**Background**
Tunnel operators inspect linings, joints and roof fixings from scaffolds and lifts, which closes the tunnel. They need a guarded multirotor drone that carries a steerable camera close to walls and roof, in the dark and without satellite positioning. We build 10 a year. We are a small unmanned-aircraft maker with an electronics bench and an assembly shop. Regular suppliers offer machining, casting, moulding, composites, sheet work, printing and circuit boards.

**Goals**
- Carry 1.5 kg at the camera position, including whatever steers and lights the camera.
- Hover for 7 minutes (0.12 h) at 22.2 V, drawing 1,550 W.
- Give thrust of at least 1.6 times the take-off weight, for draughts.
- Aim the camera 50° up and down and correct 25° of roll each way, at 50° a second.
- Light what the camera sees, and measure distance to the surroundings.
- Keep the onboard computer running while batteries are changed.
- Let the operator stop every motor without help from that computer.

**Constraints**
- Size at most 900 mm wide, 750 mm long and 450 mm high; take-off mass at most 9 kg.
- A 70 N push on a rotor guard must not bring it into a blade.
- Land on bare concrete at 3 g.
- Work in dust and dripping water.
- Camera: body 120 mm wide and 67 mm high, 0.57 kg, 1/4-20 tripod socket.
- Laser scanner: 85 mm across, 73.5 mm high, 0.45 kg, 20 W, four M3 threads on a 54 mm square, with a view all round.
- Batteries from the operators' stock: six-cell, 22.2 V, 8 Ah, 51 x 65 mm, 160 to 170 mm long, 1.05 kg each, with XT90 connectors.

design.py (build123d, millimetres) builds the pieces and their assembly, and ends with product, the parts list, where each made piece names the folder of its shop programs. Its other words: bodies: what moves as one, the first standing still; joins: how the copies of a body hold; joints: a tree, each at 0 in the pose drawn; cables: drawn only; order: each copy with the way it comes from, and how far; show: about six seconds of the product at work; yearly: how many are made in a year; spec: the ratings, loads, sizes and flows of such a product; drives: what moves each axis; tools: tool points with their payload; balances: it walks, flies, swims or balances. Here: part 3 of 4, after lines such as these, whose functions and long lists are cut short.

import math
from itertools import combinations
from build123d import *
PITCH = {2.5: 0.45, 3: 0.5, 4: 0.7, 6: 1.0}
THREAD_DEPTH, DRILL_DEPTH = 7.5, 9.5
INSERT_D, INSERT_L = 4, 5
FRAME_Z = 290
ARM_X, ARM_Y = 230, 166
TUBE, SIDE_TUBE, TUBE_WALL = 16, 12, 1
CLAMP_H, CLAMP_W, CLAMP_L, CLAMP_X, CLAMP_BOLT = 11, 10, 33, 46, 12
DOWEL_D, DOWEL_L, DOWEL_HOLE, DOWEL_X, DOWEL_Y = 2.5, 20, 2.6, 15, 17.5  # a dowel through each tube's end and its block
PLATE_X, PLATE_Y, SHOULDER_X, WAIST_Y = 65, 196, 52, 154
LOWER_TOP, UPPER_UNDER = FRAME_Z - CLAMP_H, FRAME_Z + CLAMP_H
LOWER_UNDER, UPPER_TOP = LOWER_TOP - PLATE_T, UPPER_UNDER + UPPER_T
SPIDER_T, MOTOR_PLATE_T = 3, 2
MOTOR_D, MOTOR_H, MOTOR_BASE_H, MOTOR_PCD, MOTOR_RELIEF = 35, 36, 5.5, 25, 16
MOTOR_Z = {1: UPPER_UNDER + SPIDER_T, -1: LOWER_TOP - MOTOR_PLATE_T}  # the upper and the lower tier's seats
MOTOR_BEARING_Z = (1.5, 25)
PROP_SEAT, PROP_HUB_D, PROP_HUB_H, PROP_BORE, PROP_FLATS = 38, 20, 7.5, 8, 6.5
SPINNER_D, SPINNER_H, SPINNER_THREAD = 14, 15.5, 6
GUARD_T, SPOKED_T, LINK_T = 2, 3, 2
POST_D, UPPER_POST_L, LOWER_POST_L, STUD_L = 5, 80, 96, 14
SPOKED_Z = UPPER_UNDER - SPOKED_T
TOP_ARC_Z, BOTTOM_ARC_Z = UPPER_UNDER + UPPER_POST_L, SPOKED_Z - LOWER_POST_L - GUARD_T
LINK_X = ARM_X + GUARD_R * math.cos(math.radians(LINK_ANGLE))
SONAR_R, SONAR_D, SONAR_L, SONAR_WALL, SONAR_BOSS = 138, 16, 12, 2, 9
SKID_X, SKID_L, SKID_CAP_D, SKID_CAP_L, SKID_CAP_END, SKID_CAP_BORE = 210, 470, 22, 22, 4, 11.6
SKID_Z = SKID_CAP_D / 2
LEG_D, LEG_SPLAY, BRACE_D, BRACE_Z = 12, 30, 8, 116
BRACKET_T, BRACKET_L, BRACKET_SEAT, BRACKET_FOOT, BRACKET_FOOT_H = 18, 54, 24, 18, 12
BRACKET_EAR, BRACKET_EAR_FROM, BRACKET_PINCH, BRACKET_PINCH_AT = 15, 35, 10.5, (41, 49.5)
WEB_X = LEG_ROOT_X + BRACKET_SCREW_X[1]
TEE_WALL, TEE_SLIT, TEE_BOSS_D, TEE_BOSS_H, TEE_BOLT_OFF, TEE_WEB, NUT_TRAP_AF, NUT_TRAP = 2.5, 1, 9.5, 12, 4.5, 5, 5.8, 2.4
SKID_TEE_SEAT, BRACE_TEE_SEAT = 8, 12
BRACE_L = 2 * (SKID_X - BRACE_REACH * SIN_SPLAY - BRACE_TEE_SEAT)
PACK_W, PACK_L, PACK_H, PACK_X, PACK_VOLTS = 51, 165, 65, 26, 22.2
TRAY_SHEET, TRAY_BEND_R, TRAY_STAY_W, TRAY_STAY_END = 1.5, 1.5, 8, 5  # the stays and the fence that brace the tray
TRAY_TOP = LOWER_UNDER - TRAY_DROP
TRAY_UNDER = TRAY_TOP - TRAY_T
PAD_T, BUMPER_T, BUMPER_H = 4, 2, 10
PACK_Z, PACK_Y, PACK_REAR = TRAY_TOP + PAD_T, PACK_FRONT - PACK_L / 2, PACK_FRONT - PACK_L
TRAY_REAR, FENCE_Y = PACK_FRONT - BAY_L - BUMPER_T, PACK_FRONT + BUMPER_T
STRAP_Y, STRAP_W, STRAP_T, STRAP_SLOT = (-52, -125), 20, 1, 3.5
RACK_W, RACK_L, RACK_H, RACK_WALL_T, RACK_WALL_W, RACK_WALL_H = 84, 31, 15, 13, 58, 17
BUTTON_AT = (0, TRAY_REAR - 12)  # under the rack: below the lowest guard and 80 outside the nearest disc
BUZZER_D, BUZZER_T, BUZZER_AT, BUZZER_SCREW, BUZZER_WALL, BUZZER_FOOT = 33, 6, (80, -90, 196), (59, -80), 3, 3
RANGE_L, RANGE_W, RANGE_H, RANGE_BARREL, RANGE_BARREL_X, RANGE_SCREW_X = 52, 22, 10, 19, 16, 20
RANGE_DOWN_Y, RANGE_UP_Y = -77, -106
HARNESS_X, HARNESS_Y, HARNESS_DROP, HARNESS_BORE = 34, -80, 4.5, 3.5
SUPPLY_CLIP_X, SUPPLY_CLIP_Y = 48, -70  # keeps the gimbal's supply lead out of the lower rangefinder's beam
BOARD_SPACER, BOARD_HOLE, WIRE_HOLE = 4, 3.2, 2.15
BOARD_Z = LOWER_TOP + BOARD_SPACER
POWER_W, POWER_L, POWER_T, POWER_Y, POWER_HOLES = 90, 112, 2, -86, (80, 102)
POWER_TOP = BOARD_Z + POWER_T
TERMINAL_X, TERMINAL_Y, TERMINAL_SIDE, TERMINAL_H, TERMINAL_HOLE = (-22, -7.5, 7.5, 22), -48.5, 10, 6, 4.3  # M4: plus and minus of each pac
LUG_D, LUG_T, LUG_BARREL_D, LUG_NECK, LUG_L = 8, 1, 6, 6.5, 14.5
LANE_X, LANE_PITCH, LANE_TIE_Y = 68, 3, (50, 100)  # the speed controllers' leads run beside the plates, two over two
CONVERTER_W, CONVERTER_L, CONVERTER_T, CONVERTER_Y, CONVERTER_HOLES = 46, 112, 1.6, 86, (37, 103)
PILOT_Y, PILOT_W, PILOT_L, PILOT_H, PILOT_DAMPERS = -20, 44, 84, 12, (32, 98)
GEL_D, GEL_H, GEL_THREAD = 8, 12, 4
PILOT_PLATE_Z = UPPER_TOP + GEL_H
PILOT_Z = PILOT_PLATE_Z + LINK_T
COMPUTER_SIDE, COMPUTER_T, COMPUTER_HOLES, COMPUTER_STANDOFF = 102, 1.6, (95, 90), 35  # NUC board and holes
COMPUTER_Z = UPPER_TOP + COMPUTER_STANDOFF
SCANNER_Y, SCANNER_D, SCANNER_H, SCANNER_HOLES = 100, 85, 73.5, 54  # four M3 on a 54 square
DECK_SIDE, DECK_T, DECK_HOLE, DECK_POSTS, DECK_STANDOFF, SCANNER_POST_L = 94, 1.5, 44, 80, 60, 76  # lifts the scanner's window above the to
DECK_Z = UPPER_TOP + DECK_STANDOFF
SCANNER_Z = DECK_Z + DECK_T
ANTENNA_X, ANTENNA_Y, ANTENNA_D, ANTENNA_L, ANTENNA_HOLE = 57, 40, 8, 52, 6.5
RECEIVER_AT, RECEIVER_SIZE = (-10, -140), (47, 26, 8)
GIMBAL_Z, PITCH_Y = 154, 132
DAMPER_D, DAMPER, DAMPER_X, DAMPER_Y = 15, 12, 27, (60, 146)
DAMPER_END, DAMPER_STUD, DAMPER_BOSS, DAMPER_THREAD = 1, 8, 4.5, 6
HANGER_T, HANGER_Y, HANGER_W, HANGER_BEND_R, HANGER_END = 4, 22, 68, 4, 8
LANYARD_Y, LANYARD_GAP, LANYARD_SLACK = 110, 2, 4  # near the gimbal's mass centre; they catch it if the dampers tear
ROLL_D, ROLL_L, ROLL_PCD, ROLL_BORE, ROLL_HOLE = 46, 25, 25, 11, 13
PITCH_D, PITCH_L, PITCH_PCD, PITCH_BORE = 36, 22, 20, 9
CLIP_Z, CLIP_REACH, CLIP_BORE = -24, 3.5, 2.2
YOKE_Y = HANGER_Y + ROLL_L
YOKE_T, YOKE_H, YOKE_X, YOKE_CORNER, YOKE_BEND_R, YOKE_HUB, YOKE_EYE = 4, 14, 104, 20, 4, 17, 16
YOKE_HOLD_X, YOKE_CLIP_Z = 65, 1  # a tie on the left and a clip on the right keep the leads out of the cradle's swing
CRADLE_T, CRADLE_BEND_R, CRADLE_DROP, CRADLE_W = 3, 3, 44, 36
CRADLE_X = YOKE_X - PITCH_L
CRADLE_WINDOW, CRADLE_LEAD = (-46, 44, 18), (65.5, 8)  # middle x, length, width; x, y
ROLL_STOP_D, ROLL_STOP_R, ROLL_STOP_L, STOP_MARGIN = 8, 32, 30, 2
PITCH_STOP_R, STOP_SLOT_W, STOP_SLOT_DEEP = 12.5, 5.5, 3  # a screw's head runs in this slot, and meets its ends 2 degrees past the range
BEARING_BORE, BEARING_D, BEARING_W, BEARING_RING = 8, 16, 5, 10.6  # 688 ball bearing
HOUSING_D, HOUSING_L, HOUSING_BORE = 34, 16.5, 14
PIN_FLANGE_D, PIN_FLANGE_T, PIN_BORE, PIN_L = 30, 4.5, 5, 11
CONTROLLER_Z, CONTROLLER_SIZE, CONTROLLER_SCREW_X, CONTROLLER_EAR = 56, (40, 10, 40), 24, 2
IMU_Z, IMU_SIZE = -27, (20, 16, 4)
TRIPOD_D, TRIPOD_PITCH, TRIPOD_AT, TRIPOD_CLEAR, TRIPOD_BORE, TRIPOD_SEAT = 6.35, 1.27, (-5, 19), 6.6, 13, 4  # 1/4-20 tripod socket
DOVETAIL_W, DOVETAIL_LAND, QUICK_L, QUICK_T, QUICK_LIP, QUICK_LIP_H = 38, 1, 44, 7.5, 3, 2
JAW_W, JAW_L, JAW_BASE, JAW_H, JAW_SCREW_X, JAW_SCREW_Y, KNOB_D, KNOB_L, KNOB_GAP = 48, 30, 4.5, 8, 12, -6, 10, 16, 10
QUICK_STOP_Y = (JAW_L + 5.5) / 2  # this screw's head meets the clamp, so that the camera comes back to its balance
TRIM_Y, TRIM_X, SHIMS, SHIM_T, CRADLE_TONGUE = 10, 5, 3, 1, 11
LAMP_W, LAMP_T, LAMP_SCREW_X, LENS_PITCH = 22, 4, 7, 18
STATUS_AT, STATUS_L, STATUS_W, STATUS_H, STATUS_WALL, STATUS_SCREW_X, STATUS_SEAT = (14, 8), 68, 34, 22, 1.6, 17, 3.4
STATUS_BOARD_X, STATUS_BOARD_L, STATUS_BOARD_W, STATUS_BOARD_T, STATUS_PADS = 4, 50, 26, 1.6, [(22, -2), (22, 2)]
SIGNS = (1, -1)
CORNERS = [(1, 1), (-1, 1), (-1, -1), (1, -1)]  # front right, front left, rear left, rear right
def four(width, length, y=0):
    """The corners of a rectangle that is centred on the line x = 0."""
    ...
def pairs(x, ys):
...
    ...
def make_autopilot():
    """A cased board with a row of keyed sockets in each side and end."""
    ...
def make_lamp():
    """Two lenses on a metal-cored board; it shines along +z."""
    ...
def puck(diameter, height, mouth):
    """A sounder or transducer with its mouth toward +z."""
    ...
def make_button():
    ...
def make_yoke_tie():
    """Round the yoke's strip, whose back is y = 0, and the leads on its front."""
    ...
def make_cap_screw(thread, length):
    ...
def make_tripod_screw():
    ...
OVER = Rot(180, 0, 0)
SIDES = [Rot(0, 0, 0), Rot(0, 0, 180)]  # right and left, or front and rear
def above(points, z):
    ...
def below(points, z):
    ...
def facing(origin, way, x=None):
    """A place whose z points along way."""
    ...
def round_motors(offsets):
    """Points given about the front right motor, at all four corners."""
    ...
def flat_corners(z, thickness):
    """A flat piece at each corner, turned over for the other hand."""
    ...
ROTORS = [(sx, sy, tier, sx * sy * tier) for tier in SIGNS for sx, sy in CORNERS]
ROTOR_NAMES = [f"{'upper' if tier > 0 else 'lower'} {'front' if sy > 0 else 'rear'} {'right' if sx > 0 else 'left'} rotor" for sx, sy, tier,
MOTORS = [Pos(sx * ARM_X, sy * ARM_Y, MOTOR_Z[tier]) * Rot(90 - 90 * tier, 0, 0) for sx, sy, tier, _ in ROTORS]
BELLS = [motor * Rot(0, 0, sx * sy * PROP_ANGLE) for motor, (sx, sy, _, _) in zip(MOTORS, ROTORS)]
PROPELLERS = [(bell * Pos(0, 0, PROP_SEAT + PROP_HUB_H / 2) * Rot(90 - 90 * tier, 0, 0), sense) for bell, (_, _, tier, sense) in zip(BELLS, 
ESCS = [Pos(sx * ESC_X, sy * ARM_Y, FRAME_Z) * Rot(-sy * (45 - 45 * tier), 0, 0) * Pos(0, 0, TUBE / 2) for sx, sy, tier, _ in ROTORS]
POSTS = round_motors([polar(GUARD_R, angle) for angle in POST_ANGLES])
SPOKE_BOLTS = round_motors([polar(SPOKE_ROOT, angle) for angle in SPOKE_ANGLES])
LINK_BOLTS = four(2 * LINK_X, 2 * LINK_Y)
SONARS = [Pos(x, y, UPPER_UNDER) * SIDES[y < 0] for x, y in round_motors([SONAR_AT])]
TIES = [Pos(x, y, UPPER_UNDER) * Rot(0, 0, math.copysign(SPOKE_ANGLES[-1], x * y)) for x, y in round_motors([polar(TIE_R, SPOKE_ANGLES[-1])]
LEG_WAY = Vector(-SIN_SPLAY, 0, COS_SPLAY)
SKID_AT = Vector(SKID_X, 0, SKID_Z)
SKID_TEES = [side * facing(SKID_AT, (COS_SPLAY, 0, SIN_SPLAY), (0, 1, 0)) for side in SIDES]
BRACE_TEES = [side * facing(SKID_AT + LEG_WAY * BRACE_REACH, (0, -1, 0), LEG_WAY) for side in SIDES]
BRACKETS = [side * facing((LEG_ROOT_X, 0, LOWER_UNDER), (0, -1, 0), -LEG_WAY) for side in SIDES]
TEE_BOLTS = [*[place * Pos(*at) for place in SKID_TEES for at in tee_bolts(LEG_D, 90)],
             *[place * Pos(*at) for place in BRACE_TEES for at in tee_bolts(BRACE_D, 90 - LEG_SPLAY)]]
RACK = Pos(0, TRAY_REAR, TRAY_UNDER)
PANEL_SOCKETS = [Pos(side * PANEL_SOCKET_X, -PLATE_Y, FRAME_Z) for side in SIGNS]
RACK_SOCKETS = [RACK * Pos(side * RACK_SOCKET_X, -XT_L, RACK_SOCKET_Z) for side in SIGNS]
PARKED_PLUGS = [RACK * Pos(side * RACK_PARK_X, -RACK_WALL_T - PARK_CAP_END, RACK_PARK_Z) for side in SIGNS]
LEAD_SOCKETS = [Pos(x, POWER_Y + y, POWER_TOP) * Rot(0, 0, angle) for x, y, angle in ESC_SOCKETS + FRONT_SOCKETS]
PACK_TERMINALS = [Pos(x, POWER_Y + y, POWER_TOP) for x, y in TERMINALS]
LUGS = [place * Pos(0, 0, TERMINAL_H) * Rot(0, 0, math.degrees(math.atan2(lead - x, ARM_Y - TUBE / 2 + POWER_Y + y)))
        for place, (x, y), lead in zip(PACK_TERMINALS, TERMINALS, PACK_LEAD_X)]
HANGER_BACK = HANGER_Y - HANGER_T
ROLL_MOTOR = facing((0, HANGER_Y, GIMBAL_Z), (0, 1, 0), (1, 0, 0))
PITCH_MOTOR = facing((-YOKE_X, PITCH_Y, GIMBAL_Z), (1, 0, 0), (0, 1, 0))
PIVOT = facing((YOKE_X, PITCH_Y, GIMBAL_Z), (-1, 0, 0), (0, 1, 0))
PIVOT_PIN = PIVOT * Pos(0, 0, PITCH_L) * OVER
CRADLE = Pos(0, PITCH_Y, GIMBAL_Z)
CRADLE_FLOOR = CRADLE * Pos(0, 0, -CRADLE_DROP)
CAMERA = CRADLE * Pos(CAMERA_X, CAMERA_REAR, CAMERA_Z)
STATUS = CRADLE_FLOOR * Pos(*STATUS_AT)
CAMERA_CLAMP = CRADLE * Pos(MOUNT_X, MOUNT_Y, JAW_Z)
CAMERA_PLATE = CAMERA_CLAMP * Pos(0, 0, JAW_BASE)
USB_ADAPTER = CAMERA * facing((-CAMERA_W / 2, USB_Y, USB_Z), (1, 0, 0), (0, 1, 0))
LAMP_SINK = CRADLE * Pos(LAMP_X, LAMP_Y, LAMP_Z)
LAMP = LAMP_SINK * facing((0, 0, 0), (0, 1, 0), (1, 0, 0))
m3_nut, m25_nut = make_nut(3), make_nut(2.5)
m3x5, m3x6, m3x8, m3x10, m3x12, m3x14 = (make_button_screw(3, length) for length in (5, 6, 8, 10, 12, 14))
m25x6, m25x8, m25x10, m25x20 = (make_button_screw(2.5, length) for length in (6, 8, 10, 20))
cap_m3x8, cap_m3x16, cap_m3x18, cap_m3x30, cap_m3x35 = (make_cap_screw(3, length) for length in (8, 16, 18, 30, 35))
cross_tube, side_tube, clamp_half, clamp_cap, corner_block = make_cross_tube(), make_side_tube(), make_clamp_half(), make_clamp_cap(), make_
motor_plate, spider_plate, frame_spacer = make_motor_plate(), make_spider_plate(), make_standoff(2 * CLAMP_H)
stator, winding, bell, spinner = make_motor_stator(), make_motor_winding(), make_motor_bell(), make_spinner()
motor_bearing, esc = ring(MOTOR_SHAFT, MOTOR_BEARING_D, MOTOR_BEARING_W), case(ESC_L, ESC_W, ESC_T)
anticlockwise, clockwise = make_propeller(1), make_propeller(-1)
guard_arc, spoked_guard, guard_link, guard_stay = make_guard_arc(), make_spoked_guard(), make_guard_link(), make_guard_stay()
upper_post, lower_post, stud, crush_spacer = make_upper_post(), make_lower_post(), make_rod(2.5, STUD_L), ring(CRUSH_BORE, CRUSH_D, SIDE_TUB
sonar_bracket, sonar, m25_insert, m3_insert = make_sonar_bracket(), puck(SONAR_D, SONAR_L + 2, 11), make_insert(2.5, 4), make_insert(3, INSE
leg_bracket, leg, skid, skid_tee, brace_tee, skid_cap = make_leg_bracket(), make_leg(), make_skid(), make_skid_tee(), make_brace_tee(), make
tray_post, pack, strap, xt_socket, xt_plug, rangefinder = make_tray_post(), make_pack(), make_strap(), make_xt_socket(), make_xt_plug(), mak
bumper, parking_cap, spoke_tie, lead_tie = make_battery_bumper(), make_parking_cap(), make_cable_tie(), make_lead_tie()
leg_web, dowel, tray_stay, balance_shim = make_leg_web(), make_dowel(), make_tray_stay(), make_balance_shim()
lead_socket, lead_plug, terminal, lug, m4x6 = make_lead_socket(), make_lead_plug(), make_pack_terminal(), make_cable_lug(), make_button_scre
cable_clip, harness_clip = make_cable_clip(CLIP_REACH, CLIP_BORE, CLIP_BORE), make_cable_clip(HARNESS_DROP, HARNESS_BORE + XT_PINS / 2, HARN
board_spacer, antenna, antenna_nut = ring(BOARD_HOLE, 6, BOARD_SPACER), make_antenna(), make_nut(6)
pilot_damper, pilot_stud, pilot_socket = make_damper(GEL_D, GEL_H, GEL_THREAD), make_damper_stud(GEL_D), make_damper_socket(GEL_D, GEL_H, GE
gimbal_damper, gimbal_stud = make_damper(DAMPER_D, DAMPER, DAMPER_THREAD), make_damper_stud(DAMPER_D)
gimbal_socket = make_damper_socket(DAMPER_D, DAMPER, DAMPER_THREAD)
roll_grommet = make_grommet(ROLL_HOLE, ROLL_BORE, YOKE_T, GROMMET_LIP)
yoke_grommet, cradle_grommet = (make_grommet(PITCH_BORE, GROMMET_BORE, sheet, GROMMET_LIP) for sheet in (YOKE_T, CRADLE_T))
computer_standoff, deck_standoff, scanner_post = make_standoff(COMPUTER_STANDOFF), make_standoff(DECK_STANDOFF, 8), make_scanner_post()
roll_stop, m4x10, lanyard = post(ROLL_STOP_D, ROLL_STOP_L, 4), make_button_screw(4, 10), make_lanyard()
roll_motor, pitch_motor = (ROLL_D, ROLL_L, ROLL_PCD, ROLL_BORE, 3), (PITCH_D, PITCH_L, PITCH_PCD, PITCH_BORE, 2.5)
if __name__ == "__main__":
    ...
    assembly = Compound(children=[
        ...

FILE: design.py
        *[place * frame_spacer for place in above(FRAME_SPACERS, LOWER_TOP)],  # Frame spacer
        *[place * m3x8 for place in above(FRAME_SPACERS, UPPER_TOP) + below(FRAME_SPACERS, LOWER_UNDER)],  # Spacer screw
        *[place * leg_web for place in above(pairs(WEB_X, [0]), FRAME_Z)],  # Leg web
        *[place * m3x8 for place in above(WEB_SCREWS, UPPER_TOP) + below(WEB_SCREWS, LOWER_UNDER)],  # Web screw
        *[place * cap_m3x30 for place in above(WEB_BOLTS, UPPER_UNDER)],  # Web bolt
        *[place * dowel for place in above(round_motors([(-DOWEL_X, 0), (0, -DOWEL_Y)]), LOWER_TOP)],  # Tube dowel
        *[place * corner_block for put in (above, below) for place in put(round_motors([(0, 0)]), FRAME_Z)],  # Corner block
        *[place * spider_plate for place in flat_corners(UPPER_UNDER, SPIDER_T)],  # Spider plate
        *[place * motor_plate for place in above(round_motors([(0, 0)]), MOTOR_Z[-1])],  # Motor plate
        *[place * cap_m3x35 for place in above(round_motors(BLOCK_BOLTS), MOTOR_Z[1])],  # Corner bolt
        *[place * m3_nut for place in below(round_motors(BLOCK_BOLTS), MOTOR_Z[-1])],  # Corner nut

        *[motor * stator for motor in MOTORS],  # Motor stator
        *[motor * winding for motor in MOTORS],  # Motor winding
        *[motor * Pos(0, 0, z) * motor_bearing for motor in MOTORS for z in MOTOR_BEARING_Z],  # Motor bearing
        *[place * bell for place in BELLS],  # Motor bell
        *[motor * place * m3x8 for motor in MOTORS[:4] for place in below(bolt_circle(MOTOR_PCD), -SPIDER_T)],  # Motor screw
        *[motor * place * m3x6 for motor in MOTORS[4:] for place in below(bolt_circle(MOTOR_PCD), -MOTOR_PLATE_T)],  # Lower motor screw
        *[place * anticlockwise for place, sense in PROPELLERS if sense > 0],  # Anticlockwise propeller
        *[place * clockwise for place, sense in PROPELLERS if sense < 0],  # Clockwise propeller
        *[place * Pos(0, 0, PROP_SEAT + PROP_HUB_H) * spinner for place in BELLS],  # Spinner nut
        *[place * esc for place in ESCS],  # Speed controller

        *[place * spoked_guard for place in flat_corners(SPOKED_Z, SPOKED_T)],  # Spoked guard
        *[place * m3x12 for place in above(SPOKE_BOLTS, MOTOR_Z[1])],  # Spoke screw
        *[place * m3_nut for place in below(SPOKE_BOLTS, SPOKED_Z)],  # Spoke nut
        *[place * m3x10 for place in above(GUARD_BOLTS, UPPER_TOP)],  # Guard screw
        *[place * m3_nut for place in below(GUARD_BOLTS, SPOKED_Z)],  # Guard nut
        *[place * guard_arc for z in (TOP_ARC_Z, BOTTOM_ARC_Z) for place in flat_corners(z, GUARD_T)],  # Guard arc
        *[place * upper_post for place in above(POSTS, UPPER_UNDER)],  # Upper post
        *[place * lower_post for place in below(POSTS, SPOKED_Z)],  # Lower post
        *[place * stud for place in above(POSTS, SPOKED_Z + (SPOKED_T + STUD_L) / 2)],  # Post stud
        *[place * m25x8 for place in above(POSTS, TOP_ARC_Z + GUARD_T) + below(POSTS, BOTTOM_ARC_Z)],  # Post screw
        *[side * Pos(LINK_X, 0, z - LINK_T) * guard_link for z in (TOP_ARC_Z, BOTTOM_ARC_Z) for side in SIDES],  # Guard link
        *[side * Pos(LINK_X, 0, SPOKED_Z - LINK_T) * guard_stay for side in SIDES],  # Guard stay
        *[place * m25x10 for z in (TOP_ARC_Z + GUARD_T, BOTTOM_ARC_Z + GUARD_T, UPPER_UNDER) for place in above(LINK_BOLTS, z)],  # Link screw
        *[place * m25_nut for z in (TOP_ARC_Z, BOTTOM_ARC_Z, SPOKED_Z) for place in below(LINK_BOLTS, z - LINK_T)],  # Link nut
        *[place * m25x20 for place in above(pairs(ARM_X, [0]), SPOKED_Z)],  # Stay screw
        *[place * crush_spacer for place in above(pairs(ARM_X, [0]), FRAME_Z - SIDE_TUBE / 2)],  # Stay spacer
        *[place * m25_nut for place in below(pairs(ARM_X, [0]), FRAME_Z - SIDE_TUBE / 2)],  # Stay nut
        *[place * sonar_bracket for place in SONARS],  # Sonar bracket
        *[place * facing((0, SONAR_BOSS / 2, SONAR_D / 2 + SONAR_WALL), (0, 1, 0)) * sonar for place in SONARS],  # Sonar
        *[place * OVER * m25_insert for place in SONARS],  # Sonar insert
        *[place * Pos(0, 0, -SPOKED_T) * OVER * m25x8 for place in SONARS],  # Sonar screw
        *[place * spoke_tie for place in TIES],  # Cable tie
        *[Pos(0, y, LOWER_UNDER) * Rot(0, 0, -90 * side) * lead_tie for y in LANE_TIE_Y for side in SIGNS],  # Lead tie

        *[place * leg_bracket for place in BRACKETS],  # Leg bracket
        *[place * cap_m3x8 for place in above(LEG_SCREWS, LOWER_TOP)],  # Bracket screw
        *[place * Pos(x, -BRACKET_PINCH, BRACKET_T / 2) * cap_m3x16 for place in BRACKETS for x in BRACKET_PINCH_AT],  # Pinch screw
        *[side * facing(SKID_AT + LEG_WAY * SKID_TEE_SEAT, LEG_WAY) * leg for side in SIDES],  # Leg
        *[side * facing(SKID_AT - (0, SKID_L / 2, 0), (0, 1, 0)) * skid for side in SIDES],  # Skid
        facing((-BRACE_L / 2, 0, BRACE_Z), (1, 0, 0)) * make_brace(),  # Brace-1
        *[place * skid_tee for place in SKID_TEES],  # Skid tee
        *[place * brace_tee for place in BRACE_TEES],  # Brace tee
        *[place * Pos(0, 0, TEE_BOSS_H / 2) * cap_m3x16 for place in TEE_BOLTS],  # Tee bolt

        *[place * Pos(0, 0, NUT_TRAP - TEE_BOSS_H / 2) * OVER * m3_nut for place in TEE_BOLTS],  # Tee nut
        *[facing((sx * SKID_X, sy * (SKID_L / 2 + SKID_CAP_END), SKID_Z), (0, -sy, 0)) * skid_cap for sx, sy in CORNERS],  # Skid cap

        *[place * tray_post for place in above(TRAY_POSTS[:2], TRAY_TOP) + above(TRAY_POSTS[2:], TRAY_TOP + TRAY_SHEET)],  # Tray post
        *[place * tray_stay for place in above(TRAY_POSTS[2:], TRAY_TOP)],  # Tray stay
        *[place * m3x8 for place in above(TRAY_POSTS, LOWER_TOP) + below(TRAY_POSTS, TRAY_UNDER)],  # Tray screw
        Pos(0, 0, TRAY_UNDER) * make_battery_tray(),  # Battery tray-1
        Pos(0, 0, TRAY_TOP) * make_battery_pad(),  # Battery pad-1
        *[Pos(0, y, PACK_Z) * Rot(90, 0, 0) * bumper for y in (TRAY_REAR + BUMPER_T, FENCE_Y)],  # Battery bumper
        Pos(0, FENCE_Y, TRAY_TOP) * make_battery_fence(),  # Battery fence-1
        *[place * m3x10 for place in below(FENCE_SCREWS, LOWER_UNDER - TRAY_SHEET) + below(FENCE_SCREWS, TRAY_UNDER)],  # Fence screw
        *[place * m3_nut for place in above(FENCE_SCREWS, LOWER_TOP) + above(FENCE_SCREWS, TRAY_TOP + TRAY_SHEET)],  # Fence nut
        *[place * harness_clip for place in below([*pairs(HARNESS_X, [HARNESS_Y]), (SUPPLY_CLIP_X, SUPPLY_CLIP_Y)], TRAY_UNDER)],  # Harness clip
        *[place * pack for place in above(pairs(PACK_X, [PACK_Y]), PACK_Z)],  # Battery
        *[Pos(0, y, TRAY_UNDER) * strap for y in STRAP_Y],  # Battery strap
        RACK * make_socket_rack(),  # Socket rack-1
        *[place * m3_insert for place in above(RACK_SCREWS, TRAY_UNDER)],  # Rack insert
        *[place * m3x8 for place in above(RACK_SCREWS, TRAY_TOP)],  # Rack screw
        Pos(0, -PLATE_Y, FRAME_Z) * make_plug_panel(),  # Plug panel-1
        *[place * xt_socket for place in PANEL_SOCKETS + RACK_SOCKETS],  # Power socket
        *[place * parking_cap for place in PARKED_PLUGS],  # Parking cap
        *[place * xt_plug for place in PANEL_SOCKETS + RACK_SOCKETS[:1] + PARKED_PLUGS],  # Power plug
        Pos(*BUZZER_SCREW, TRAY_TOP) * make_buzzer_bracket(),  # Buzzer bracket-1
        facing(BUZZER_AT, (0, -1, 0)) * puck(BUZZER_D, BUZZER_T, 3),  # Buzzer-1
        Pos(*BUZZER_SCREW, TRAY_TOP + BUZZER_FOOT) * m3x12,  # Buzzer screw-1
        Pos(*BUZZER_SCREW, TRAY_UNDER) * OVER * m3_nut,  # Buzzer nut-1
        *[place * rangefinder for place in above([(0, RANGE_UP_Y)], UPPER_TOP) + below([(0, RANGE_DOWN_Y)], TRAY_UNDER)],  # Rangefinder
        *[place * m3x8 for place in below(RANGE_UP_SCREWS, UPPER_UNDER) + above(RANGE_DOWN_SCREWS, TRAY_TOP)],  # Rangefinder screw

        Pos(0, POWER_Y, BOARD_Z) * make_power_board(),  # Power board-1
        Pos(0, CONVERTER_Y, BOARD_Z) * make_converter_board(),  # Converter board-1
        *[place * board_spacer for place in above(POWER_SCREWS + CONVERTER_SCREWS, LOWER_TOP)],  # Board spacer
        *[place * m3x14 for place in below(POWER_SCREWS + CONVERTER_SCREWS, LOWER_UNDER)],  # Board screw
        *[place * m3_nut for place in above(POWER_SCREWS, POWER_TOP) + above(CONVERTER_SCREWS, BOARD_Z + CONVERTER_T)],  # Board nut
        *[place * lead_socket for place in LEAD_SOCKETS],  # Lead socket
        *[place * lead_plug for place in LEAD_SOCKETS],  # Lead plug
        *[place * terminal for place in PACK_TERMINALS],  # Pack terminal
        *[place * lug for place in LUGS],  # Cable lug
        *[place * Pos(0, 0, LUG_T) * m4x6 for place in LUGS],  # Lug screw
        *[place * pilot_damper for place in above(PILOT_MOUNTS, UPPER_TOP)],  # Autopilot damper
        *[place * pilot_stud for place in above(PILOT_MOUNTS, UPPER_TOP)],  # Autopilot damper stud
        *[place * pilot_socket for place in above(PILOT_MOUNTS, UPPER_TOP)],  # Autopilot damper socket
        *[place * m3_nut for place in below(PILOT_MOUNTS, UPPER_UNDER)],  # Autopilot nut
        Pos(0, PILOT_Y, PILOT_PLATE_Z) * make_autopilot_plate(),  # Autopilot plate-1
        *[place * m3x5 for place in above(PILOT_MOUNTS, PILOT_Z)],  # Autopilot screw
        Pos(0, PILOT_Y, PILOT_Z) * make_autopilot(),  # Autopilot-1
        *[place * computer_standoff for place in above(COMPUTER_MOUNTS, UPPER_TOP)],  # Computer standoff
        *[place * m3x8 for place in above(COMPUTER_MOUNTS, COMPUTER_Z + COMPUTER_T) + below(COMPUTER_MOUNTS, UPPER_UNDER)],  # Computer screw
        Pos(0, PILOT_Y, COMPUTER_Z) * make_computer(),  # Computer-1
        *[place * deck_standoff for place in above(DECK_MOUNTS, UPPER_TOP)],  # Deck standoff
        *[place * m3x8 for place in above(DECK_MOUNTS, SCANNER_Z + SCANNER_POST_L + LINK_T) + below(DECK_MOUNTS, UPPER_UNDER)],  # Deck screw
        Pos(0, SCANNER_Y, DECK_Z) * make_scanner_deck(),  # Scanner deck-1
        Pos(0, SCANNER_Y, SCANNER_Z) * make_scanner(),  # Scanner-1
        *[place * m3x8 for place in below(four(SCANNER_HOLES, SCANNER_HOLES, SCANNER_Y), DECK_Z)],  # Scanner screw
        *[place * scanner_post for place in above(DECK_MOUNTS, SCANNER_Z)],  # Scanner post
        Pos(0, SCANNER_Y, SCANNER_Z + SCANNER_POST_L) * make_scanner_guard(),  # Scanner guard-1
        *[place * antenna for place in above(pairs(ANTENNA_X, [ANTENNA_Y]), UPPER_TOP)],  # Antenna
        *[place * antenna_nut for place in below(pairs(ANTENNA_X, [ANTENNA_Y]), UPPER_UNDER)],  # Antenna nut
        Pos(*RECEIVER_AT, UPPER_TOP) * case(*RECEIVER_SIZE),  # Receiver-1
        Pos(*BUTTON_AT, TRAY_UNDER - RACK_H) * OVER * make_button(),  # Arming button-1

        *[place * gimbal_damper for place in below(GIMBAL_DAMPERS, LOWER_UNDER)],  # Gimbal damper
        *[place * gimbal_stud for place in below(GIMBAL_DAMPERS, LOWER_UNDER)],  # Gimbal damper stud
        *[place * gimbal_socket for place in below(GIMBAL_DAMPERS, LOWER_UNDER)],  # Gimbal damper socket
        *[place * m3_nut for place in above(GIMBAL_DAMPERS, LOWER_TOP)],  # Damper nut
        *[place * m3x8 for place in below(GIMBAL_DAMPERS, LOWER_UNDER - DAMPER - HANGER_T)],  # Hanger screw
        *[Pos(0, LANYARD_Y, LOWER_UNDER) * Rot(0, 0, -90 * side) * lanyard for side in SIGNS],  # Lanyard strap
        Pos(0, 0, GIMBAL_Z) * make_hanger(),  # Gimbal hanger-1
        *[ROLL_MOTOR * Pos(x, -z) * roll_stop for x, z in ROLL_STOPS],  # Roll stop
        *[ROLL_MOTOR * Pos(x, -z, -HANGER_T) * OVER * m4x10 for x, z in ROLL_STOPS],  # Roll stop screw
        Pos(0, HANGER_BACK, GIMBAL_Z + CONTROLLER_Z) * make_gimbal_controller(),  # Gimbal controller-1
        *[facing((x, HANGER_BACK - CONTROLLER_EAR, GIMBAL_Z + z), (0, -1, 0)) * m3x6 for x, z in CONTROLLER_SCREWS],  # Controller screw
        ROLL_MOTOR * gimbal_stator(*roll_motor),  # Roll stator-1
        ROLL_MOTOR * gimbal_rotor(*roll_motor),  # Roll rotor-1
        *[ROLL_MOTOR * place * m3x8 for place in below(bolt_circle(ROLL_PCD), -HANGER_T)],  # Roll stator screw
        *[ROLL_MOTOR * place * m3x8 for place in above(bolt_circle(ROLL_PCD), ROLL_L + YOKE_T)],  # Roll rotor screw
        Pos(0, YOKE_Y, GIMBAL_Z) * make_yoke(),  # Gimbal yoke-1
        *[ROLL_MOTOR * place * roll_grommet for place in (Pos(0, 0, -HANGER_T) * OVER, Pos(0, 0, ROLL_L + YOKE_T))],  # Roll grommet
        *[end * Pos(0, 0, -YOKE_T) * OVER * yoke_grommet for end in (PITCH_MOTOR, PIVOT)],  # Yoke grommet
        *[end * Pos(0, 0, PITCH_L + CRADLE_T) * cradle_grommet for end in (PITCH_MOTOR, PIVOT)],  # Cradle grommet
        CRADLE_FLOOR * Pos(*CRADLE_LEAD, CRADLE_T) * cradle_grommet,  # Cradle grommet-3
        PITCH_MOTOR * gimbal_stator(*pitch_motor),  # Pitch stator-1
        PITCH_MOTOR * gimbal_rotor(*pitch_motor),  # Pitch rotor-1
        *[end * place * m25x8 for end in (PITCH_MOTOR, PIVOT) for place in below(bolt_circle(PITCH_PCD), -YOKE_T)],  # Yoke screw
        *[end * place * m25x6 for end in (PITCH_MOTOR, PIVOT) for place in above(bolt_circle(PITCH_PCD), PITCH_L + CRADLE_T)],  # Cradle screw
        PIVOT * make_pivot_housing(),  # Pivot housing-1
        PIVOT * Pos(0, 0, HOUSING_L - BEARING_W) * ring(BEARING_RING + 0.2, BEARING_D, BEARING_W),  # Bearing outer ring-1
        PIVOT * Pos(0, 0, HOUSING_L - BEARING_W) * ring(BEARING_BORE, BEARING_RING, BEARING_W),  # Bearing inner ring-1
        PIVOT_PIN * make_pivot_pin(),  # Pivot pin-1
        PIVOT_PIN * Pos(PITCH_STOP_R, 0, PIN_FLANGE_T) * make_cap_screw(2.5, 4),  # Pitch stop-1
        CRADLE * make_cradle(),  # Gimbal cradle-1
        CRADLE * facing((CRADLE_T - CRADLE_X, 0, IMU_Z), (1, 0, 0), (0, 1, 0)) * case(*IMU_SIZE),  # Inertial sensor-1
        CRADLE * facing((CRADLE_X - CRADLE_T, 0, CLIP_Z), (-1, 0, 0), (0, 1, 0)) * cable_clip,  # Cable clip-1
        facing((YOKE_HOLD_X, YOKE_Y + YOKE_T, GIMBAL_Z + YOKE_CLIP_Z), (0, 1, 0), (0, 0, 1)) * cable_clip,  # Cable clip-2
        Pos(-YOKE_HOLD_X, YOKE_Y, GIMBAL_Z) * make_yoke_tie(),  # Yoke tie-1
        *[CAMERA_CLAMP * Pos(0, 0, -k * SHIM_T) * balance_shim for k in range(SHIMS, 0, -1)],  # Balance shim
        CAMERA_CLAMP * make_camera_clamp(),  # Camera clamp-1
        CAMERA_PLATE * make_camera_plate(),  # Camera plate-1
        *[CRADLE_FLOOR * place * m3x10 for place in below(JAW_SCREWS, 0)],  # Balance screw
        CAMERA_PLATE * Pos(0, QUICK_STOP_Y) * OVER * make_cap_screw(3, 6),  # Balance stop-1
        CAMERA_PLATE * Pos(0, 0, TRIPOD_SEAT) * OVER * make_tripod_screw(),  # Tripod screw-1
        CAMERA * make_camera_body(),  # Camera-1
        CAMERA * make_camera_screen(),  # Camera screen-1
        USB_ADAPTER * make_usb_adapter(),  # USB adapter-1
        LAMP_SINK * make_lamp_sink(),  # Lamp heat sink-1
        *[CRADLE * facing((-CRADLE_X, y, z), (-1, 0, 0)) * m3x8 for y, z in SINK_SCREWS],  # Sink screw
        LAMP * make_lamp(),  # Lamp-1
        *[LAMP * place * m25x8 for place in above(pairs(LAMP_SCREW_X, [0]), LAMP_T)],  # Lamp screw
        STATUS * make_status_cover(),  # Status cover-1
        STATUS * Pos(STATUS_BOARD_X, 0, -BOARD_SPACER) * OVER * make_status_board(),  # Status board-1
        *[STATUS * place * board_spacer for place in below(pairs(STATUS_SCREW_X, [0]), 0)],  # Status spacer
        *[STATUS * place * m3x12 for place in below(pairs(STATUS_SCREW_X, [0]), -BOARD_SPACER - STATUS_BOARD_T - STATUS_SEAT)],  # Status screw
    ])


# ---------------------------------------------------------------- the product

def copies(name, *numbers):
    return [f"{name}-{k}" for k in numbers]


def each(name, last, first=1):
    return copies(name, *range(first, last + 1))


def made(name, material, finish, **more):
    return {name: {"folder": name.lower().replace(" ", "_"), "material": material, "finish": finish, **more}}


def standard(size, *names):
    return {name: {"bought": size, **({"finish": "blackened steel"} if size.startswith(("ISO7380", "ISO4762")) else {})} for name in names}


def unit(name, bought, material, finish, grams, threads=(), **more):
    return {name: {"bought": bought, "material": material, "finish": finish, "grams": grams, **({"threads": list(threads)} if threads else {}), **more}}


def threads(diameter, points, start, end, male=False, pitch=None):
    return [{"male": male, "d": diameter, "pitch": pitch or PITCH[diameter], "from": [x, y, start], "to": [x, y, end]} for x, y in points]


def tapped_ends(diameter, length):
    return threads(diameter, AXIS, 0, THREAD_DEPTH) + threads(diameter, AXIS, length, length - THREAD_DEPTH)


def bobbin(name, mount, material, finish, height, thread, grams):
    """grams: of each of its three parts."""
    return {**unit(name, mount, material, finish, grams),
            **unit(f"{name} stud", mount, "mild steel S235", "zinc steel", grams, threads(3, AXIS, 0, -DAMPER_STUD, True)),
            **unit(f"{name} socket", mount, "mild steel S235", "zinc steel", grams, threads(3, AXIS, height, height - thread))}


def bobbins(name):
    return [copy for part in ("", " stud", " socket") for copy in each(name + part, 4)]


AXIS = [(0, 0)]
LAMINATE, STAINLESS = "phenolic laminate", "stainless steel 303"
ALLOY, SHEET, HARD_ALLOY = "aluminium 6061-T6", "aluminium 5052-H32", "aluminium 7075-T6"
PROFILE = "aluminium 6063-T6"
CARBON, BLACK, GREY, PRINTED, YELLOW = "#3a3632 plastic", "black anodised", "aluminium", "#2c2c2e plastic", "#f2c014 plastic"
ROTOR_MOTOR = "brushless outrunner motor 2820, 500 rpm/V, 22.2 V, 580 W"
ROLL_UNIT = "gimbal motor 4108 with hollow shaft and magnetic encoder, 22.2 V, 0.4 N m"
PITCH_UNIT = "gimbal motor 3110 with hollow shaft and magnetic encoder, 22.2 V, 0.3 N m"
CAMERA_UNIT = "mirrorless camera, 24 MP, with 16-50 mm lens and its own battery"

PIECES = {
    **made("Lower plate", HARD_ALLOY, BLACK), **made("Upper plate", HARD_ALLOY, BLACK), **made("Motor plate", HARD_ALLOY, BLACK),
    **made("Spider plate", HARD_ALLOY, BLACK), **made("Spoked guard", HARD_ALLOY, BLACK), **made("Guard arc", HARD_ALLOY, BLACK),
    **made("Guard link", HARD_ALLOY, BLACK), **made("Guard stay", HARD_ALLOY, BLACK), **made("Battery tray", LAMINATE, CARBON),
    **made("Autopilot plate", LAMINATE, CARBON), **made("Scanner guard", LAMINATE, CARBON),
    **made("Cross tube", ALLOY, BLACK), **made("Side tube", ALLOY, GREY), **made("Leg", HARD_ALLOY, BLACK), **made("Skid", HARD_ALLOY, GREY),
    **made("Brace", ALLOY, BLACK), **made("Leg web", ALLOY, BLACK),
    **made("Clamp half", ALLOY, BLACK), **made("Clamp cap", ALLOY, BLACK), **made("Corner block", ALLOY, BLACK), **made("Leg bracket", ALLOY, BLACK),
    **made("Lamp heat sink", PROFILE, BLACK), **made("Camera plate", ALLOY, BLACK), **made("Pivot housing", ALLOY, BLACK),
    **made("Upper post", HARD_ALLOY, BLACK), **made("Lower post", HARD_ALLOY, BLACK), **made("Tray post", ALLOY, GREY), **made("Scanner post", ALLOY, GREY),
    **made("Tray stay", SHEET, BLACK), **made("Battery fence", SHEET, BLACK), **made("Balance shim", SHEET, BLACK),
    **made("Pivot pin", STAINLESS, "stainless steel"),
    **made("Gimbal hanger", SHEET, BLACK), **made("Gimbal yoke", SHEET, BLACK), **made("Gimbal cradle", SHEET, BLACK), **made("Scanner deck", SHEET, GREY),
    **made("Skid tee", "PA12", PRINTED), **made("Brace tee", "PA12", PRINTED), **made("Plug panel", "PA12", PRINTED), **made("Socket rack", "PA12", PRINTED),
    **made("Buzzer bracket", "PA12", PRINTED), **made("Sonar bracket", "PA12", PRINTED), **made("Status cover", "resin", "#e0381c plastic"),
    **made("Battery pad", "foam", "black foam"), **made("Battery bumper", "foam", "black foam"),
    **made("Power board", "FR4", "green plastic"), **made("Converter board", "FR4", "green plastic"), **made("Status board", "FR4", "green plastic"),

    **unit("Motor stator", ROTOR_MOTOR, ALLOY, BLACK, 56, threads(3, bolt_circle(MOTOR_PCD), 0, MOTOR_BASE_H)),
    **unit("Motor winding", ROTOR_MOTOR, "copper", "copper", 30),
    **unit("Motor bearing", ROTOR_MOTOR, "bearing steel 100Cr6", "steel", 1),
    **unit("Motor bell", ROTOR_MOTOR, "steel C45", "blackened steel", 58, threads(SPINNER_THREAD, AXIS, PROP_SEAT + 6, PROP_SEAT + 17, True)),
    **unit("Anticlockwise propeller", "carbon propeller 12 x 4.5 in, anticlockwise", "PA6-GF30", CARBON, 14),
    **unit("Clockwise propeller", "carbon propeller 12 x 4.5 in, clockwise", "PA6-GF30", CARBON, 14),
    **unit("Spinner nut", "self-locking spinner nut M6", ALLOY, GREY, 3, threads(SPINNER_THREAD, AXIS, 0, 11)),
    **unit("Speed controller", "brushless speed controller 6S 40 A with a keyed MR30 socket for its motor", "FR4", "#e2c98a plastic", 12),
    **unit("Roll stator", ROLL_UNIT, ALLOY, BLACK, 72, threads(3, bolt_circle(ROLL_PCD), 0, 6)),
    **unit("Roll rotor", ROLL_UNIT, ALLOY, BLACK, 52, threads(3, bolt_circle(ROLL_PCD), ROLL_L, ROLL_L - 6)),
    **unit("Pitch stator", PITCH_UNIT, ALLOY, BLACK, 50, threads(2.5, bolt_circle(PITCH_PCD), 0, 6)),
    **unit("Pitch rotor", PITCH_UNIT, ALLOY, BLACK, 35, threads(2.5, bolt_circle(PITCH_PCD), PITCH_L, PITCH_L - 6)),
    **unit("Gimbal controller", "two-axis gimbal controller with encoder inputs, 8 to 26 V, 1.5 A an axis", "ABS", "black plastic", 18),
    **unit("Inertial sensor", "gimbal inertial sensor module, 5 V", "ABS", "black plastic", 3),
    **unit("Camera", CAMERA_UNIT, "PC", "#242426 plastic", 559, threads(TRIPOD_D, [TRIPOD_AT], 0, 6.5, pitch=TRIPOD_PITCH)),
    **unit("Camera screen", CAMERA_UNIT, "glass", "#dfe4f5 plastic", 10),
    **unit("Tripod screw", "camera screw 1/4-20 x 5/16 in", "stainless steel 304", "stainless steel", 5,
           threads(TRIPOD_D, AXIS, 0, TRIPOD_SEAT - QUICK_T - 4.5, True, TRIPOD_PITCH)),
    **unit("Camera clamp", "Arca-Swiss quick-release screw clamp, 30 long", ALLOY, BLACK, 25, threads(3, pairs(JAW_SCREW_X, [JAW_SCREW_Y]), 0, JAW_BASE)),
    **unit("USB adapter", "USB-C plug with a four-pin SH socket", "ABS", "black plastic", 1.5),
    **unit("Scanner", "3D laser scanner, 128 lines, 90 degrees, 12 V 20 W", ALLOY, "#55585c paint", 447, threads(3, four(SCANNER_HOLES, SCANNER_HOLES), 0, 7)),
    **unit("Computer", "NUC computer with cooler, 12 to 19 V, 45 W", "FR4", "#1d2f28 plastic", 215),
    **unit("Autopilot", "autopilot with inertial sensors and 8 motor and 8 auxiliary outputs, 5 V 3 W", "ABS", "#d8d8d8 plastic", 33),
    **unit("Receiver", "radio control receiver 2.4 GHz, 5 V", "ABS", "black plastic", 14),
    **unit("Antenna", "stub antenna 2.4 GHz with bulkhead foot", "ABS", "#d8d4c8 plastic", 8, threads(6, AXIS, 0, -7, True)),  # SMA's 1/4-36 as M6
    **unit("Arming button", "arming push button module, 3.3 V", "ABS", "red plastic", 2),
    **unit("Buzzer", "piezo buzzer 33 mm, 5 V", "ABS", "#f0c83c plastic", 5),
    **unit("Rangefinder", "laser rangefinder 40 m, 5 V 0.7 W", "ABS", "#c9a66b plastic", 22, threads(3, pairs(RANGE_SCREW_X, [0]), 0, THREAD_DEPTH)),
    **unit("Sonar", "ultrasonic range sensor, 5 V", "ABS", "black plastic", 5),
    **unit("Lamp", "cold white LED module with lenses and a driver that dims it from 70 C, 12 V 15 W", ALLOY, "white plastic", 14),
    **unit("Battery", "lithium polymer battery 6S 22.2 V 8 Ah 25C with balance lead", "PVC", "#26201e plastic", 1050),
    **unit("Battery strap", "hook-and-loop battery strap 20 x 500", "fabric", "black fabric", 7),
    **unit("Power socket", "XT90 socket, 90 A steady and 120 A in bursts", "PA6", YELLOW, 7),
    **unit("Power plug", "XT90-S anti-spark plug, 90 A steady and 120 A in bursts", "PA6", YELLOW, 8),
    **unit("Lead socket", "XT30 board socket, 15 A steady and 30 A in bursts", "PA6", YELLOW, 1.5),
    **unit("Lead plug", "XT30 plug, 15 A steady and 30 A in bursts", "PA6", YELLOW, 0.9),
    **unit("Pack terminal", "solder-in power terminal M4, 160 A", "brass C360", "brass", 4.5, threads(4, AXIS, TERMINAL_H, 0)),
    **unit("Cable lug", "crimp ring lug M4 for 10 AWG", "copper", "copper", 1.5),
    **unit("Parking cap", "rubber dust cap for an XT90 plug", "rubber EPDM", "black rubber", 1.5),
    **unit("Skid cap", "rubber end cap for 12 mm tube", "rubber", "#4a4540 rubber", 7),
    **bobbin("Gimbal damper", f"rubber bobbin mount {DAMPER_D} x {DAMPER}, M3", "rubber NR", "black rubber", DAMPER, DAMPER_THREAD, 1.7),
    **bobbin("Autopilot damper", f"silicone gel mount {GEL_D} x {GEL_H}, M3, 0.7 N/mm upright and 0.2 N/mm sideways", "silicone", "#8fb4d8 rubber",
             GEL_H, GEL_THREAD, 0.6),
    **unit("Roll grommet", f"rubber grommet for a {ROLL_HOLE} hole", "rubber EPDM", "black rubber", 0.3),
    **unit("Yoke grommet", f"rubber grommet for a {PITCH_BORE} hole in {YOKE_T} sheet", "rubber EPDM", "black rubber", 0.2),
    **unit("Cradle grommet", f"rubber grommet for a {PITCH_BORE} hole in {CRADLE_T} sheet", "rubber EPDM", "black rubber", 0.2),
    **unit("Cable clip", "self-adhesive cable clip, 2 mm", "PA6", "black plastic", 0.2),
    **unit("Harness clip", "self-adhesive cable clip, 9 x 3.5", "PA6", "black plastic", 0.4),
    **unit("Cable tie", "cable tie 2.5 x 100", "PA6", "black plastic", 0.1), **unit("Lead tie", "cable tie 2.5 x 100", "PA6", "black plastic", 0.2),
    **unit("Yoke tie", "cable tie 2.5 x 100", "PA6", "black plastic", 0.2),
    **unit("Lanyard strap", "woven aramid strap 2.5 x 1, 250 long, 500 N", "fabric", "black fabric", 0.5),
    **unit("Frame spacer", "hexagon standoff M3 x 22", ALLOY, GREY, 1.3, tapped_ends(3, 2 * CLAMP_H)),
    **unit("Computer standoff", f"hexagon standoff M3 x {COMPUTER_STANDOFF}", ALLOY, GREY, 2.2, tapped_ends(3, COMPUTER_STANDOFF)),
    **unit("Deck standoff", f"hexagon standoff M3 x {DECK_STANDOFF}, male and female", ALLOY, GREY, 4.2,
           threads(3, AXIS, 0, THREAD_DEPTH) + threads(3, AXIS, DECK_STANDOFF, DECK_STANDOFF + 8, True)),
    **unit("Roll stop", f"round standoff M4 x {ROLL_STOP_L}, {ROLL_STOP_D} across", ALLOY, BLACK, 3.5, tapped_ends(4, ROLL_STOP_L)),
    **unit("Stay spacer", "round spacer 2.7 x 4.5 x 11", ALLOY, GREY, 0.3),
    **unit("Board spacer", "nylon spacer 3.2 x 6 x 4", "PA6", "white plastic", 0.1),
    **unit("Status spacer", "nylon spacer 3.2 x 6 x 4", "PA6", "white plastic", 0.1),

    **standard("BEARING 688", "Bearing outer ring", "Bearing inner ring"),
    **standard("ISO4762 M3x35", "Corner bolt"), **standard("ISO4762 M3x30", "Frame bolt", "Web bolt"), **standard("ISO4762 M3x16", "Pinch screw", "Tee bolt"),
    **standard("ISO4762 M3x18", "Clamp bolt"), **standard("ISO4762 M3x8", "Bracket screw"), **standard("ISO4762 M2.5x4", "Pitch stop"),
    **standard("ISO4762 M3x6", "Balance stop"), **standard(f"ISO2338 {DOWEL_D}x{DOWEL_L}", "Tube dowel"),
    **standard("ISO7380 M4x10", "Roll stop screw"), **standard("ISO7380 M4x6", "Lug screw"),
    **standard("ISO7380 M3x5", "Autopilot screw"), **standard("ISO7380 M3x6", "Plate screw", "Controller screw", "Lower motor screw"),
    **standard("ISO7380 M3x8", "Spacer screw", "Motor screw", "Tray screw", "Rack screw", "Rangefinder screw", "Computer screw", "Deck screw", "Scanner screw",
               "Web screw", "Hanger screw", "Roll stator screw", "Roll rotor screw", "Sink screw"),
    **standard("ISO7380 M3x10", "Guard screw", "Fence screw", "Balance screw"), **standard("ISO7380 M3x12", "Spoke screw", "Buzzer screw", "Status screw"),
    **standard("ISO7380 M3x14", "Board screw"),
    **standard("ISO7380 M2.5x6", "Cradle screw"), **standard("ISO7380 M2.5x8", "Post screw", "Sonar screw", "Yoke screw", "Lamp screw"),
    **standard("ISO7380 M2.5x10", "Link screw"), **standard("ISO7380 M2.5x20", "Stay screw"), **standard(f"ROD M2.5x{STUD_L}", "Post stud"),
    **standard("ISO10511 M3", "Frame nut", "Corner nut", "Spoke nut", "Tee nut", "Buzzer nut", "Board nut", "Autopilot nut", "Damper nut",
               "Guard nut", "Fence nut"),
    **standard("ISO10511 M2.5", "Link nut", "Stay nut"), **standard("ISO4035 M6", "Antenna nut"),
    **standard("INSERT M2.5x4", "Sonar insert"), **standard(f"INSERT M3x{INSERT_L}", "Rack insert"),
}


def propeller_of(k):
    """The copy that rotor k (from 1) carries."""
    sense = ROTORS[k - 1][3]
    return f"{'Anticlockwise' if sense > 0 else 'Clockwise'} propeller-{sum(rotor[3] == sense for rotor in ROTORS[:k])}"

BODIES = {
    "frame": ["Lower plate-1"],
    **{name: [f"Motor bell-{k}", propeller_of(k), f"Spinner nut-{k}"] for k, name in enumerate(ROTOR_NAMES, 1)},
    "yoke": ["Gimbal yoke-1", "Roll rotor-1", "Pitch stator-1", "Pivot housing-1", "Bearing outer ring-1", *each("Roll rotor screw", 4), *each("Yoke screw", 8),
             "Roll grommet-2", *each("Yoke grommet", 2), "Yoke tie-1", "Cable clip-2"],
    "cradle": ["Gimbal cradle-1", "Pitch rotor-1", "Pivot pin-1", "Bearing inner ring-1", "Inertial sensor-1", "Camera plate-1", "Tripod screw-1", "Camera-1",
               "Camera screen-1", "Status cover-1", "Status board-1", *each("Cradle screw", 8), "Pitch stop-1",
               "Camera clamp-1", *each("Balance shim", SHIMS), *each("Balance screw", 2), "Balance stop-1", "USB adapter-1",
               "Lamp heat sink-1", "Lamp-1", *each("Sink screw", 2), *each("Lamp screw", 2),
               *each("Status spacer", 2), *each("Status screw", 2), *each("Cradle grommet", 3), "Cable clip-1"],
}

# Every screw and stud that has no locknut, and each antenna's nut, is set with medium threadlocker.
# Screws are of class 10.9, the posts' studs of 12.9. M2.5 takes 0.6 N m, M3 1 N m and M4 2 N m; the tube clamps, boards and printed pieces take 0.3 N m.
# A locknut's own running torque is measured and added. The corner blocks' halves are drawn up until they meet, which sets their grip on the cross tube.
JOINS = [
    *[[f"{clamp}-{k}", f"{tube}-{k}", "clamp"] for k in (1, 2) for clamp, tube in (("Leg bracket", "Leg"), ("Brace tee", "Leg"), ("Skid tee", "Skid"))],
    ["Bearing inner ring-1", "Pivot pin-1", "press"], ["Camera clamp-1", "Camera plate-1", "clamp"],
    *[[f"{name}-{k}", "Power board-1", "solder"] for name, last in (("Lead socket", len(LEAD_SOCKETS)), ("Pack terminal", 4)) for k in range(1, last + 1)],
    *[[f"Cable tie-{k}", f"Spoked guard-{k}", "tie"] for k in range(1, 5)], *[[f"Lead tie-{k}", "Lower plate-1", "tie"] for k in range(1, 5)],
    ["Yoke tie-1", "Gimbal yoke-1", "tie"], *[[f"Lanyard strap-{k}", "Lower plate-1", "tie"] for k in (1, 2)],
    # Epoxy; the tees' sockets are pinched by their bolts while it cures
    *[[f"Skid tee-{k}", f"Leg-{k}", "glue"] for k in (1, 2)], *[[f"Brace tee-{k}", "Brace-1", "glue"] for k in (1, 2)],
    *[[f"Side tube-{1 + (sx < 0)}", f"Corner block-{k}", "glue"] for k, (sx, _) in enumerate(CORNERS, 5)],
    *[[f"Power socket-{k}", "Plug panel-1" if k < 3 else "Socket rack-1", "glue"] for k in range(1, 5)],
    *[[f"Sonar-{k}", f"Sonar bracket-{k}", "glue"] for k in range(1, 5)],
    # Contact adhesive
    *[[f"Parking cap-{k}", "Socket rack-1", "glue"] for k in (1, 2)],
    ["Battery pad-1", "Battery tray-1", "glue"], ["Battery bumper-1", "Socket rack-1", "glue"], ["Battery bumper-2", "Battery fence-1", "glue"],
    *[[f"Speed controller-{k}", f"Cross tube-{1 + (sy < 0)}", "glue"] for k, (_, sy, _, _) in enumerate(ROTORS, 1)],
    ["Buzzer-1", "Buzzer bracket-1", "glue"], ["Autopilot-1", "Autopilot plate-1", "glue"],
    ["Receiver-1", "Upper plate-1", "glue"], ["Arming button-1", "Socket rack-1", "glue"], ["Inertial sensor-1", "Gimbal cradle-1", "glue"],
    ["Cable clip-1", "Gimbal cradle-1", "glue"], ["Cable clip-2", "Gimbal yoke-1", "glue"],
    *[[f"Harness clip-{k}", "Battery tray-1", "glue"] for k in (1, 2, 3)],
    *[[f"{name} damper-{k}", f"{name} damper {end}-{k}", "glue"] for name in ("Gimbal", "Autopilot") for end in ("stud", "socket") for k in range(1, 5)],
    ["Camera screen-1", "Camera-1", "glue"],
    *[[f"Sonar insert-{k}", f"Sonar bracket-{k}", "press"] for k in range(1, 5)],
    *[[f"Rack insert-{k}", "Socket rack-1", "press"] for k in (1, 2)],
    *[[f"Power plug-{k}", f"Power socket-{k}" if k < 4 else f"Parking cap-{k - 3}", "press"] for k in range(1, 6)],
    *[[f"Lead plug-{k}", f"Lead socket-{k}", "press"] for k in range(1, len(LEAD_SOCKETS) + 1)], ["USB adapter-1", "Camera-1", "press"],
    # Rubber, pushed on or in by hand
    *[[f"Skid cap-{k}", f"Skid-{1 + (sx < 0)}", "press"] for k, (sx, _) in enumerate(CORNERS, 1)],
    ["Roll grommet-1", "Gimbal hanger-1", "press"], ["Roll grommet-2", "Gimbal yoke-1", "press"],
    *[[f"Yoke grommet-{k}", "Gimbal yoke-1", "press"] for k in (1, 2)], *[[f"Cradle grommet-{k}", "Gimbal cradle-1", "press"] for k in (1, 2, 3)],
    *[[f"Battery strap-{k}", other, "tie"] for k in (1, 2) for other in ("Battery tray-1", "Battery-1", "Battery-2")],
]

UP, DOWN, RIGHT, LEFT, FRONT, REAR = [0, 0, 1], [0, 0, -1], [1, 0, 0], [-1, 0, 0], [0, 1, 0], [0, -1, 0]


def put(names, way=None, travel=40):
    names = [names] if isinstance(names, str) else names
    return {"put": names, **({"from": list(way), "travel": travel} if way else {})}


def axis_of(place, way=(0, 0, 1)):
    return [round(v, 4) for v in (place * Pos(way)).position - place.position]


def motor_steps(k):
    """Motor k is screwed to its plate on the bench, and then laid on its corner block."""
    plate, screw, corner, way = ("Spider plate", "Motor screw", k, UP) if k < 5 else ("Motor plate", "Lower motor screw", k - 4, DOWN)
    parts = [f"Motor stator-{k}", f"Motor winding-{k}", f"Motor bell-{k}", *each("Motor bearing", 2 * k, 2 * k - 1)]
    return [{"group": f"motor {k}", "steps": [put(f"{plate}-{corner}"), put(parts, way), put(each(screw, 4 * corner, 4 * corner - 3), [-v for v in way], 15)]},
            put(f"@motor {k}", way, 60)]


def tee_steps(first, place):
    return [put(each("Tee nut", first + 1, first), axis_of(place, DOWN), 10), put(each("Tee bolt", first + 1, first), axis_of(place), 25)]


def skid_steps(k):
    caps = {1: (1, 4), 2: (2, 3)}[k]
    return [{"group": f"skid {k}", "steps": [put(f"Skid-{k}"), put(f"Skid tee-{k}", FRONT, 290), put(f"Skid cap-{caps[0]}", FRONT, 25),
                                             put(f"Skid cap-{caps[1]}", REAR, 25)]},
            put(f"@skid {k}", axis_of(BRACKETS[k - 1], RIGHT), 50), *tee_steps(2 * k - 1, SKID_TEES[k - 1])]


def guard_steps(k):
    sx, sy = CORNERS[k - 1]
    return [{"group": f"sonar {k}", "steps": [put(f"Sonar bracket-{k}"), put(f"Sonar insert-{k}", DOWN, 8), put(f"Sonar-{k}", [0, sy, 0], 20)]},
            put(f"Spoked guard-{k}", [sx, sy, 0], 260), put(f"@sonar {k}", UP, 20)]


ORDER = [
    put("Lower plate-1"),
    put(each("Leg bracket", 2), DOWN), put(each("Bracket screw", 4), UP, 15),
    put(each("Leg web", 2), UP, 25), put(each("Web screw", 8, 5), DOWN, 15), put(each("Web bolt", 4), UP, 35),
    put(each("Frame spacer", 8), UP), put(each("Spacer screw", 16, 9), DOWN, 15),
    put(copies("Tray post", 3, 4), DOWN), put(each("Tray stay", 2), DOWN, 100), put(each("Tray post", 2), DOWN), put(each("Tray screw", 4), UP, 15),
    put("Battery fence-1", DOWN, 20), put(each("Fence screw", 2), DOWN, 15), put(each("Fence nut", 2), UP, 10),
    {"group": "power board", "steps": [put("Power board-1"), put(each("Lead socket", len(LEAD_SOCKETS)) + each("Pack terminal", 4), UP, 10)]},
    put(each("Board spacer", 8), UP, 10), put("@power board", UP, 20), put("Converter board-1", UP, 20), put(each("Board screw", 8), DOWN, 20),
    put(each("Board nut", 8), UP, 10),
    put(bobbins("Gimbal damper"), DOWN, 15), put(each("Damper nut", 4), UP, 10),
    put(each("Clamp half", 4), UP, 20), put(each("Cross tube", 2), UP), put(each("Clamp cap", 4), UP, 20), put(each("Clamp bolt", 8), DOWN, 25),
    {"group": "plug panel", "steps": [put("Plug panel-1"), put(each("Power socket", 2), REAR, 25)]}, put("@plug panel", REAR),
    put(each("Cable lug", 4), UP, 10), put(each("Lug screw", 4), UP, 15), put("Lead plug-10", FRONT, 10),
    {"group": "upper deck", "steps": [
        put("Upper plate-1"),
        put(bobbins("Autopilot damper"), UP, 15), put(each("Autopilot nut", 4), DOWN, 10), put("Autopilot plate-1", UP, 15),
        put(each("Autopilot screw", 4), UP, 10), put("Autopilot-1", UP, 20),
        put(each("Computer standoff", 4) + each("Deck standoff", 4) + each("Antenna", 2) + ["Rangefinder-1", "Receiver-1"], UP),
        put(each("Computer screw", 8, 5) + each("Deck screw", 8, 5) + each("Rangefinder screw", 2), DOWN, 15), put(each("Antenna nut", 2), DOWN, 10)]},
    put("@upper deck", UP), put(each("Frame bolt", 2), DOWN),
    put(each("Frame nut", 2) + each("Plate screw", 8) + each("Spacer screw", 8) + each("Web screw", 4), UP, 15),
    put("Computer-1", UP), put(each("Computer screw", 4), UP, 15),
    {"group": "scanner", "steps": [put("Scanner deck-1"), put("Scanner-1", UP, 20), put(each("Scanner screw", 4), DOWN, 15)]},
    put("@scanner", UP), put(each("Scanner post", 4), UP, 80), put("Scanner guard-1", UP, 15), put(each("Deck screw", 4), UP, 15),

    put(each("Corner block", 8, 5), DOWN, 20), put(each("Side tube", 2), UP, 20), put(each("Corner block", 4), UP, 20),
    *[step for k in range(5, 9) for step in motor_steps(k)], put(each("Tube dowel", 8), UP, 25), *[step for k in range(1, 5) for step in motor_steps(k)],
    put(each("Corner bolt", 16), UP, 60), put(each("Corner nut", 16), DOWN, 15),
    put(each("Speed controller", 4), UP, 15), put(copies("Speed controller", 5, 6), FRONT, 15), put(copies("Speed controller", 7, 8), REAR, 15),
    put(each("Lead plug", 4), RIGHT, 25), put(each("Lead plug", 8, 5), LEFT, 25), *[{"put": [f"Lead tie-{k}"], "in_place": "tied"} for k in range(1, 5)],

    put("Leg-1", axis_of(BRACKETS[0], RIGHT)),
    {"group": "brace", "steps": [put("Brace-1"), put("Brace tee-1", RIGHT), put("Brace tee-2", LEFT)]}, put("@brace", axis_of(BRACKETS[0], RIGHT), 180),
    put("Leg-2", axis_of(BRACKETS[1], RIGHT), 220), put(each("Pinch screw", 2), REAR, 20), put(each("Pinch screw", 4, 3), FRONT, 20),
    *tee_steps(5, BRACE_TEES[0]), *tee_steps(7, BRACE_TEES[1]), *skid_steps(1), *skid_steps(2),

    {"group": "rack", "steps": [put("Socket rack-1"), put(each("Rack insert", 2), UP, 30),
                                put(copies("Power socket", 3, 4) + each("Parking cap", 2), REAR, 25), put("Arming button-1", DOWN, 10)]},
    {"group": "tray", "steps": [
        put("Battery tray-1"), put("@rack", REAR), put("Rangefinder-2", DOWN, 20), put(each("Rack screw", 2) + copies("Rangefinder screw", 3, 4), UP, 15),
        put("Buzzer bracket-1", UP, 20), put("Buzzer screw-1", UP, 15), put("Buzzer nut-1", DOWN, 10), put("Buzzer-1", REAR, 15), put("Battery pad-1", UP, 30),
        put(each("Harness clip", 3), DOWN, 15), put("Battery bumper-1", UP, 20)]},
    put("@tray", DOWN), put(each("Tray screw", 8, 5) + copies("Fence screw", 3, 4), DOWN, 15), put(copies("Fence nut", 3, 4), UP, 10),
    put("Battery bumper-2", REAR, 20), {"put": copies("Lead plug", 9, 11), "path": [[0, 25, 0], [0, 0, -130]]},

    {"group": "camera", "steps": [put("Camera plate-1"), put("Balance stop-1", DOWN, 10), put(["Camera-1", "Camera screen-1"], UP, 20),
                                  put("Tripod screw-1", DOWN, 20), put("USB adapter-1", LEFT, 10)]},
    {"group": "lamp", "steps": [put("Lamp heat sink-1"), put("Lamp-1", FRONT, 20), put(each("Lamp screw", 2), FRONT, 20)]},
    {"group": "pin", "steps": [put("Pivot pin-1"), put("Pitch stop-1", RIGHT, 10),
                               put(["Bearing outer ring-1", "Bearing inner ring-1"], RIGHT, 10)]},
    {"group": "pivot", "steps": [put("Pivot housing-1"), put("@pin", LEFT, 15)]},
    {"group": "cradle", "steps": [
        put("Gimbal cradle-1"), put(["Pitch stator-1", "Pitch rotor-1"], LEFT, 20), put("@pivot", RIGHT, 20),
        put(each("Cradle screw", 4), RIGHT, 10), put(each("Cradle screw", 8, 5), LEFT, 10), put("Inertial sensor-1", RIGHT, 10),
        put("Cradle grommet-1", RIGHT, 10), put("Cradle grommet-2", LEFT, 10), put("Cradle grommet-3", UP, 10), put("Cable clip-1", LEFT, 10),
        *[put(shim, UP, 10) for shim in each("Balance shim", SHIMS)], put("Camera clamp-1", UP, 15), put(each("Balance screw", 2), DOWN, 15),
        put("@lamp", UP, 40), put(each("Sink screw", 2), LEFT, 15)]},
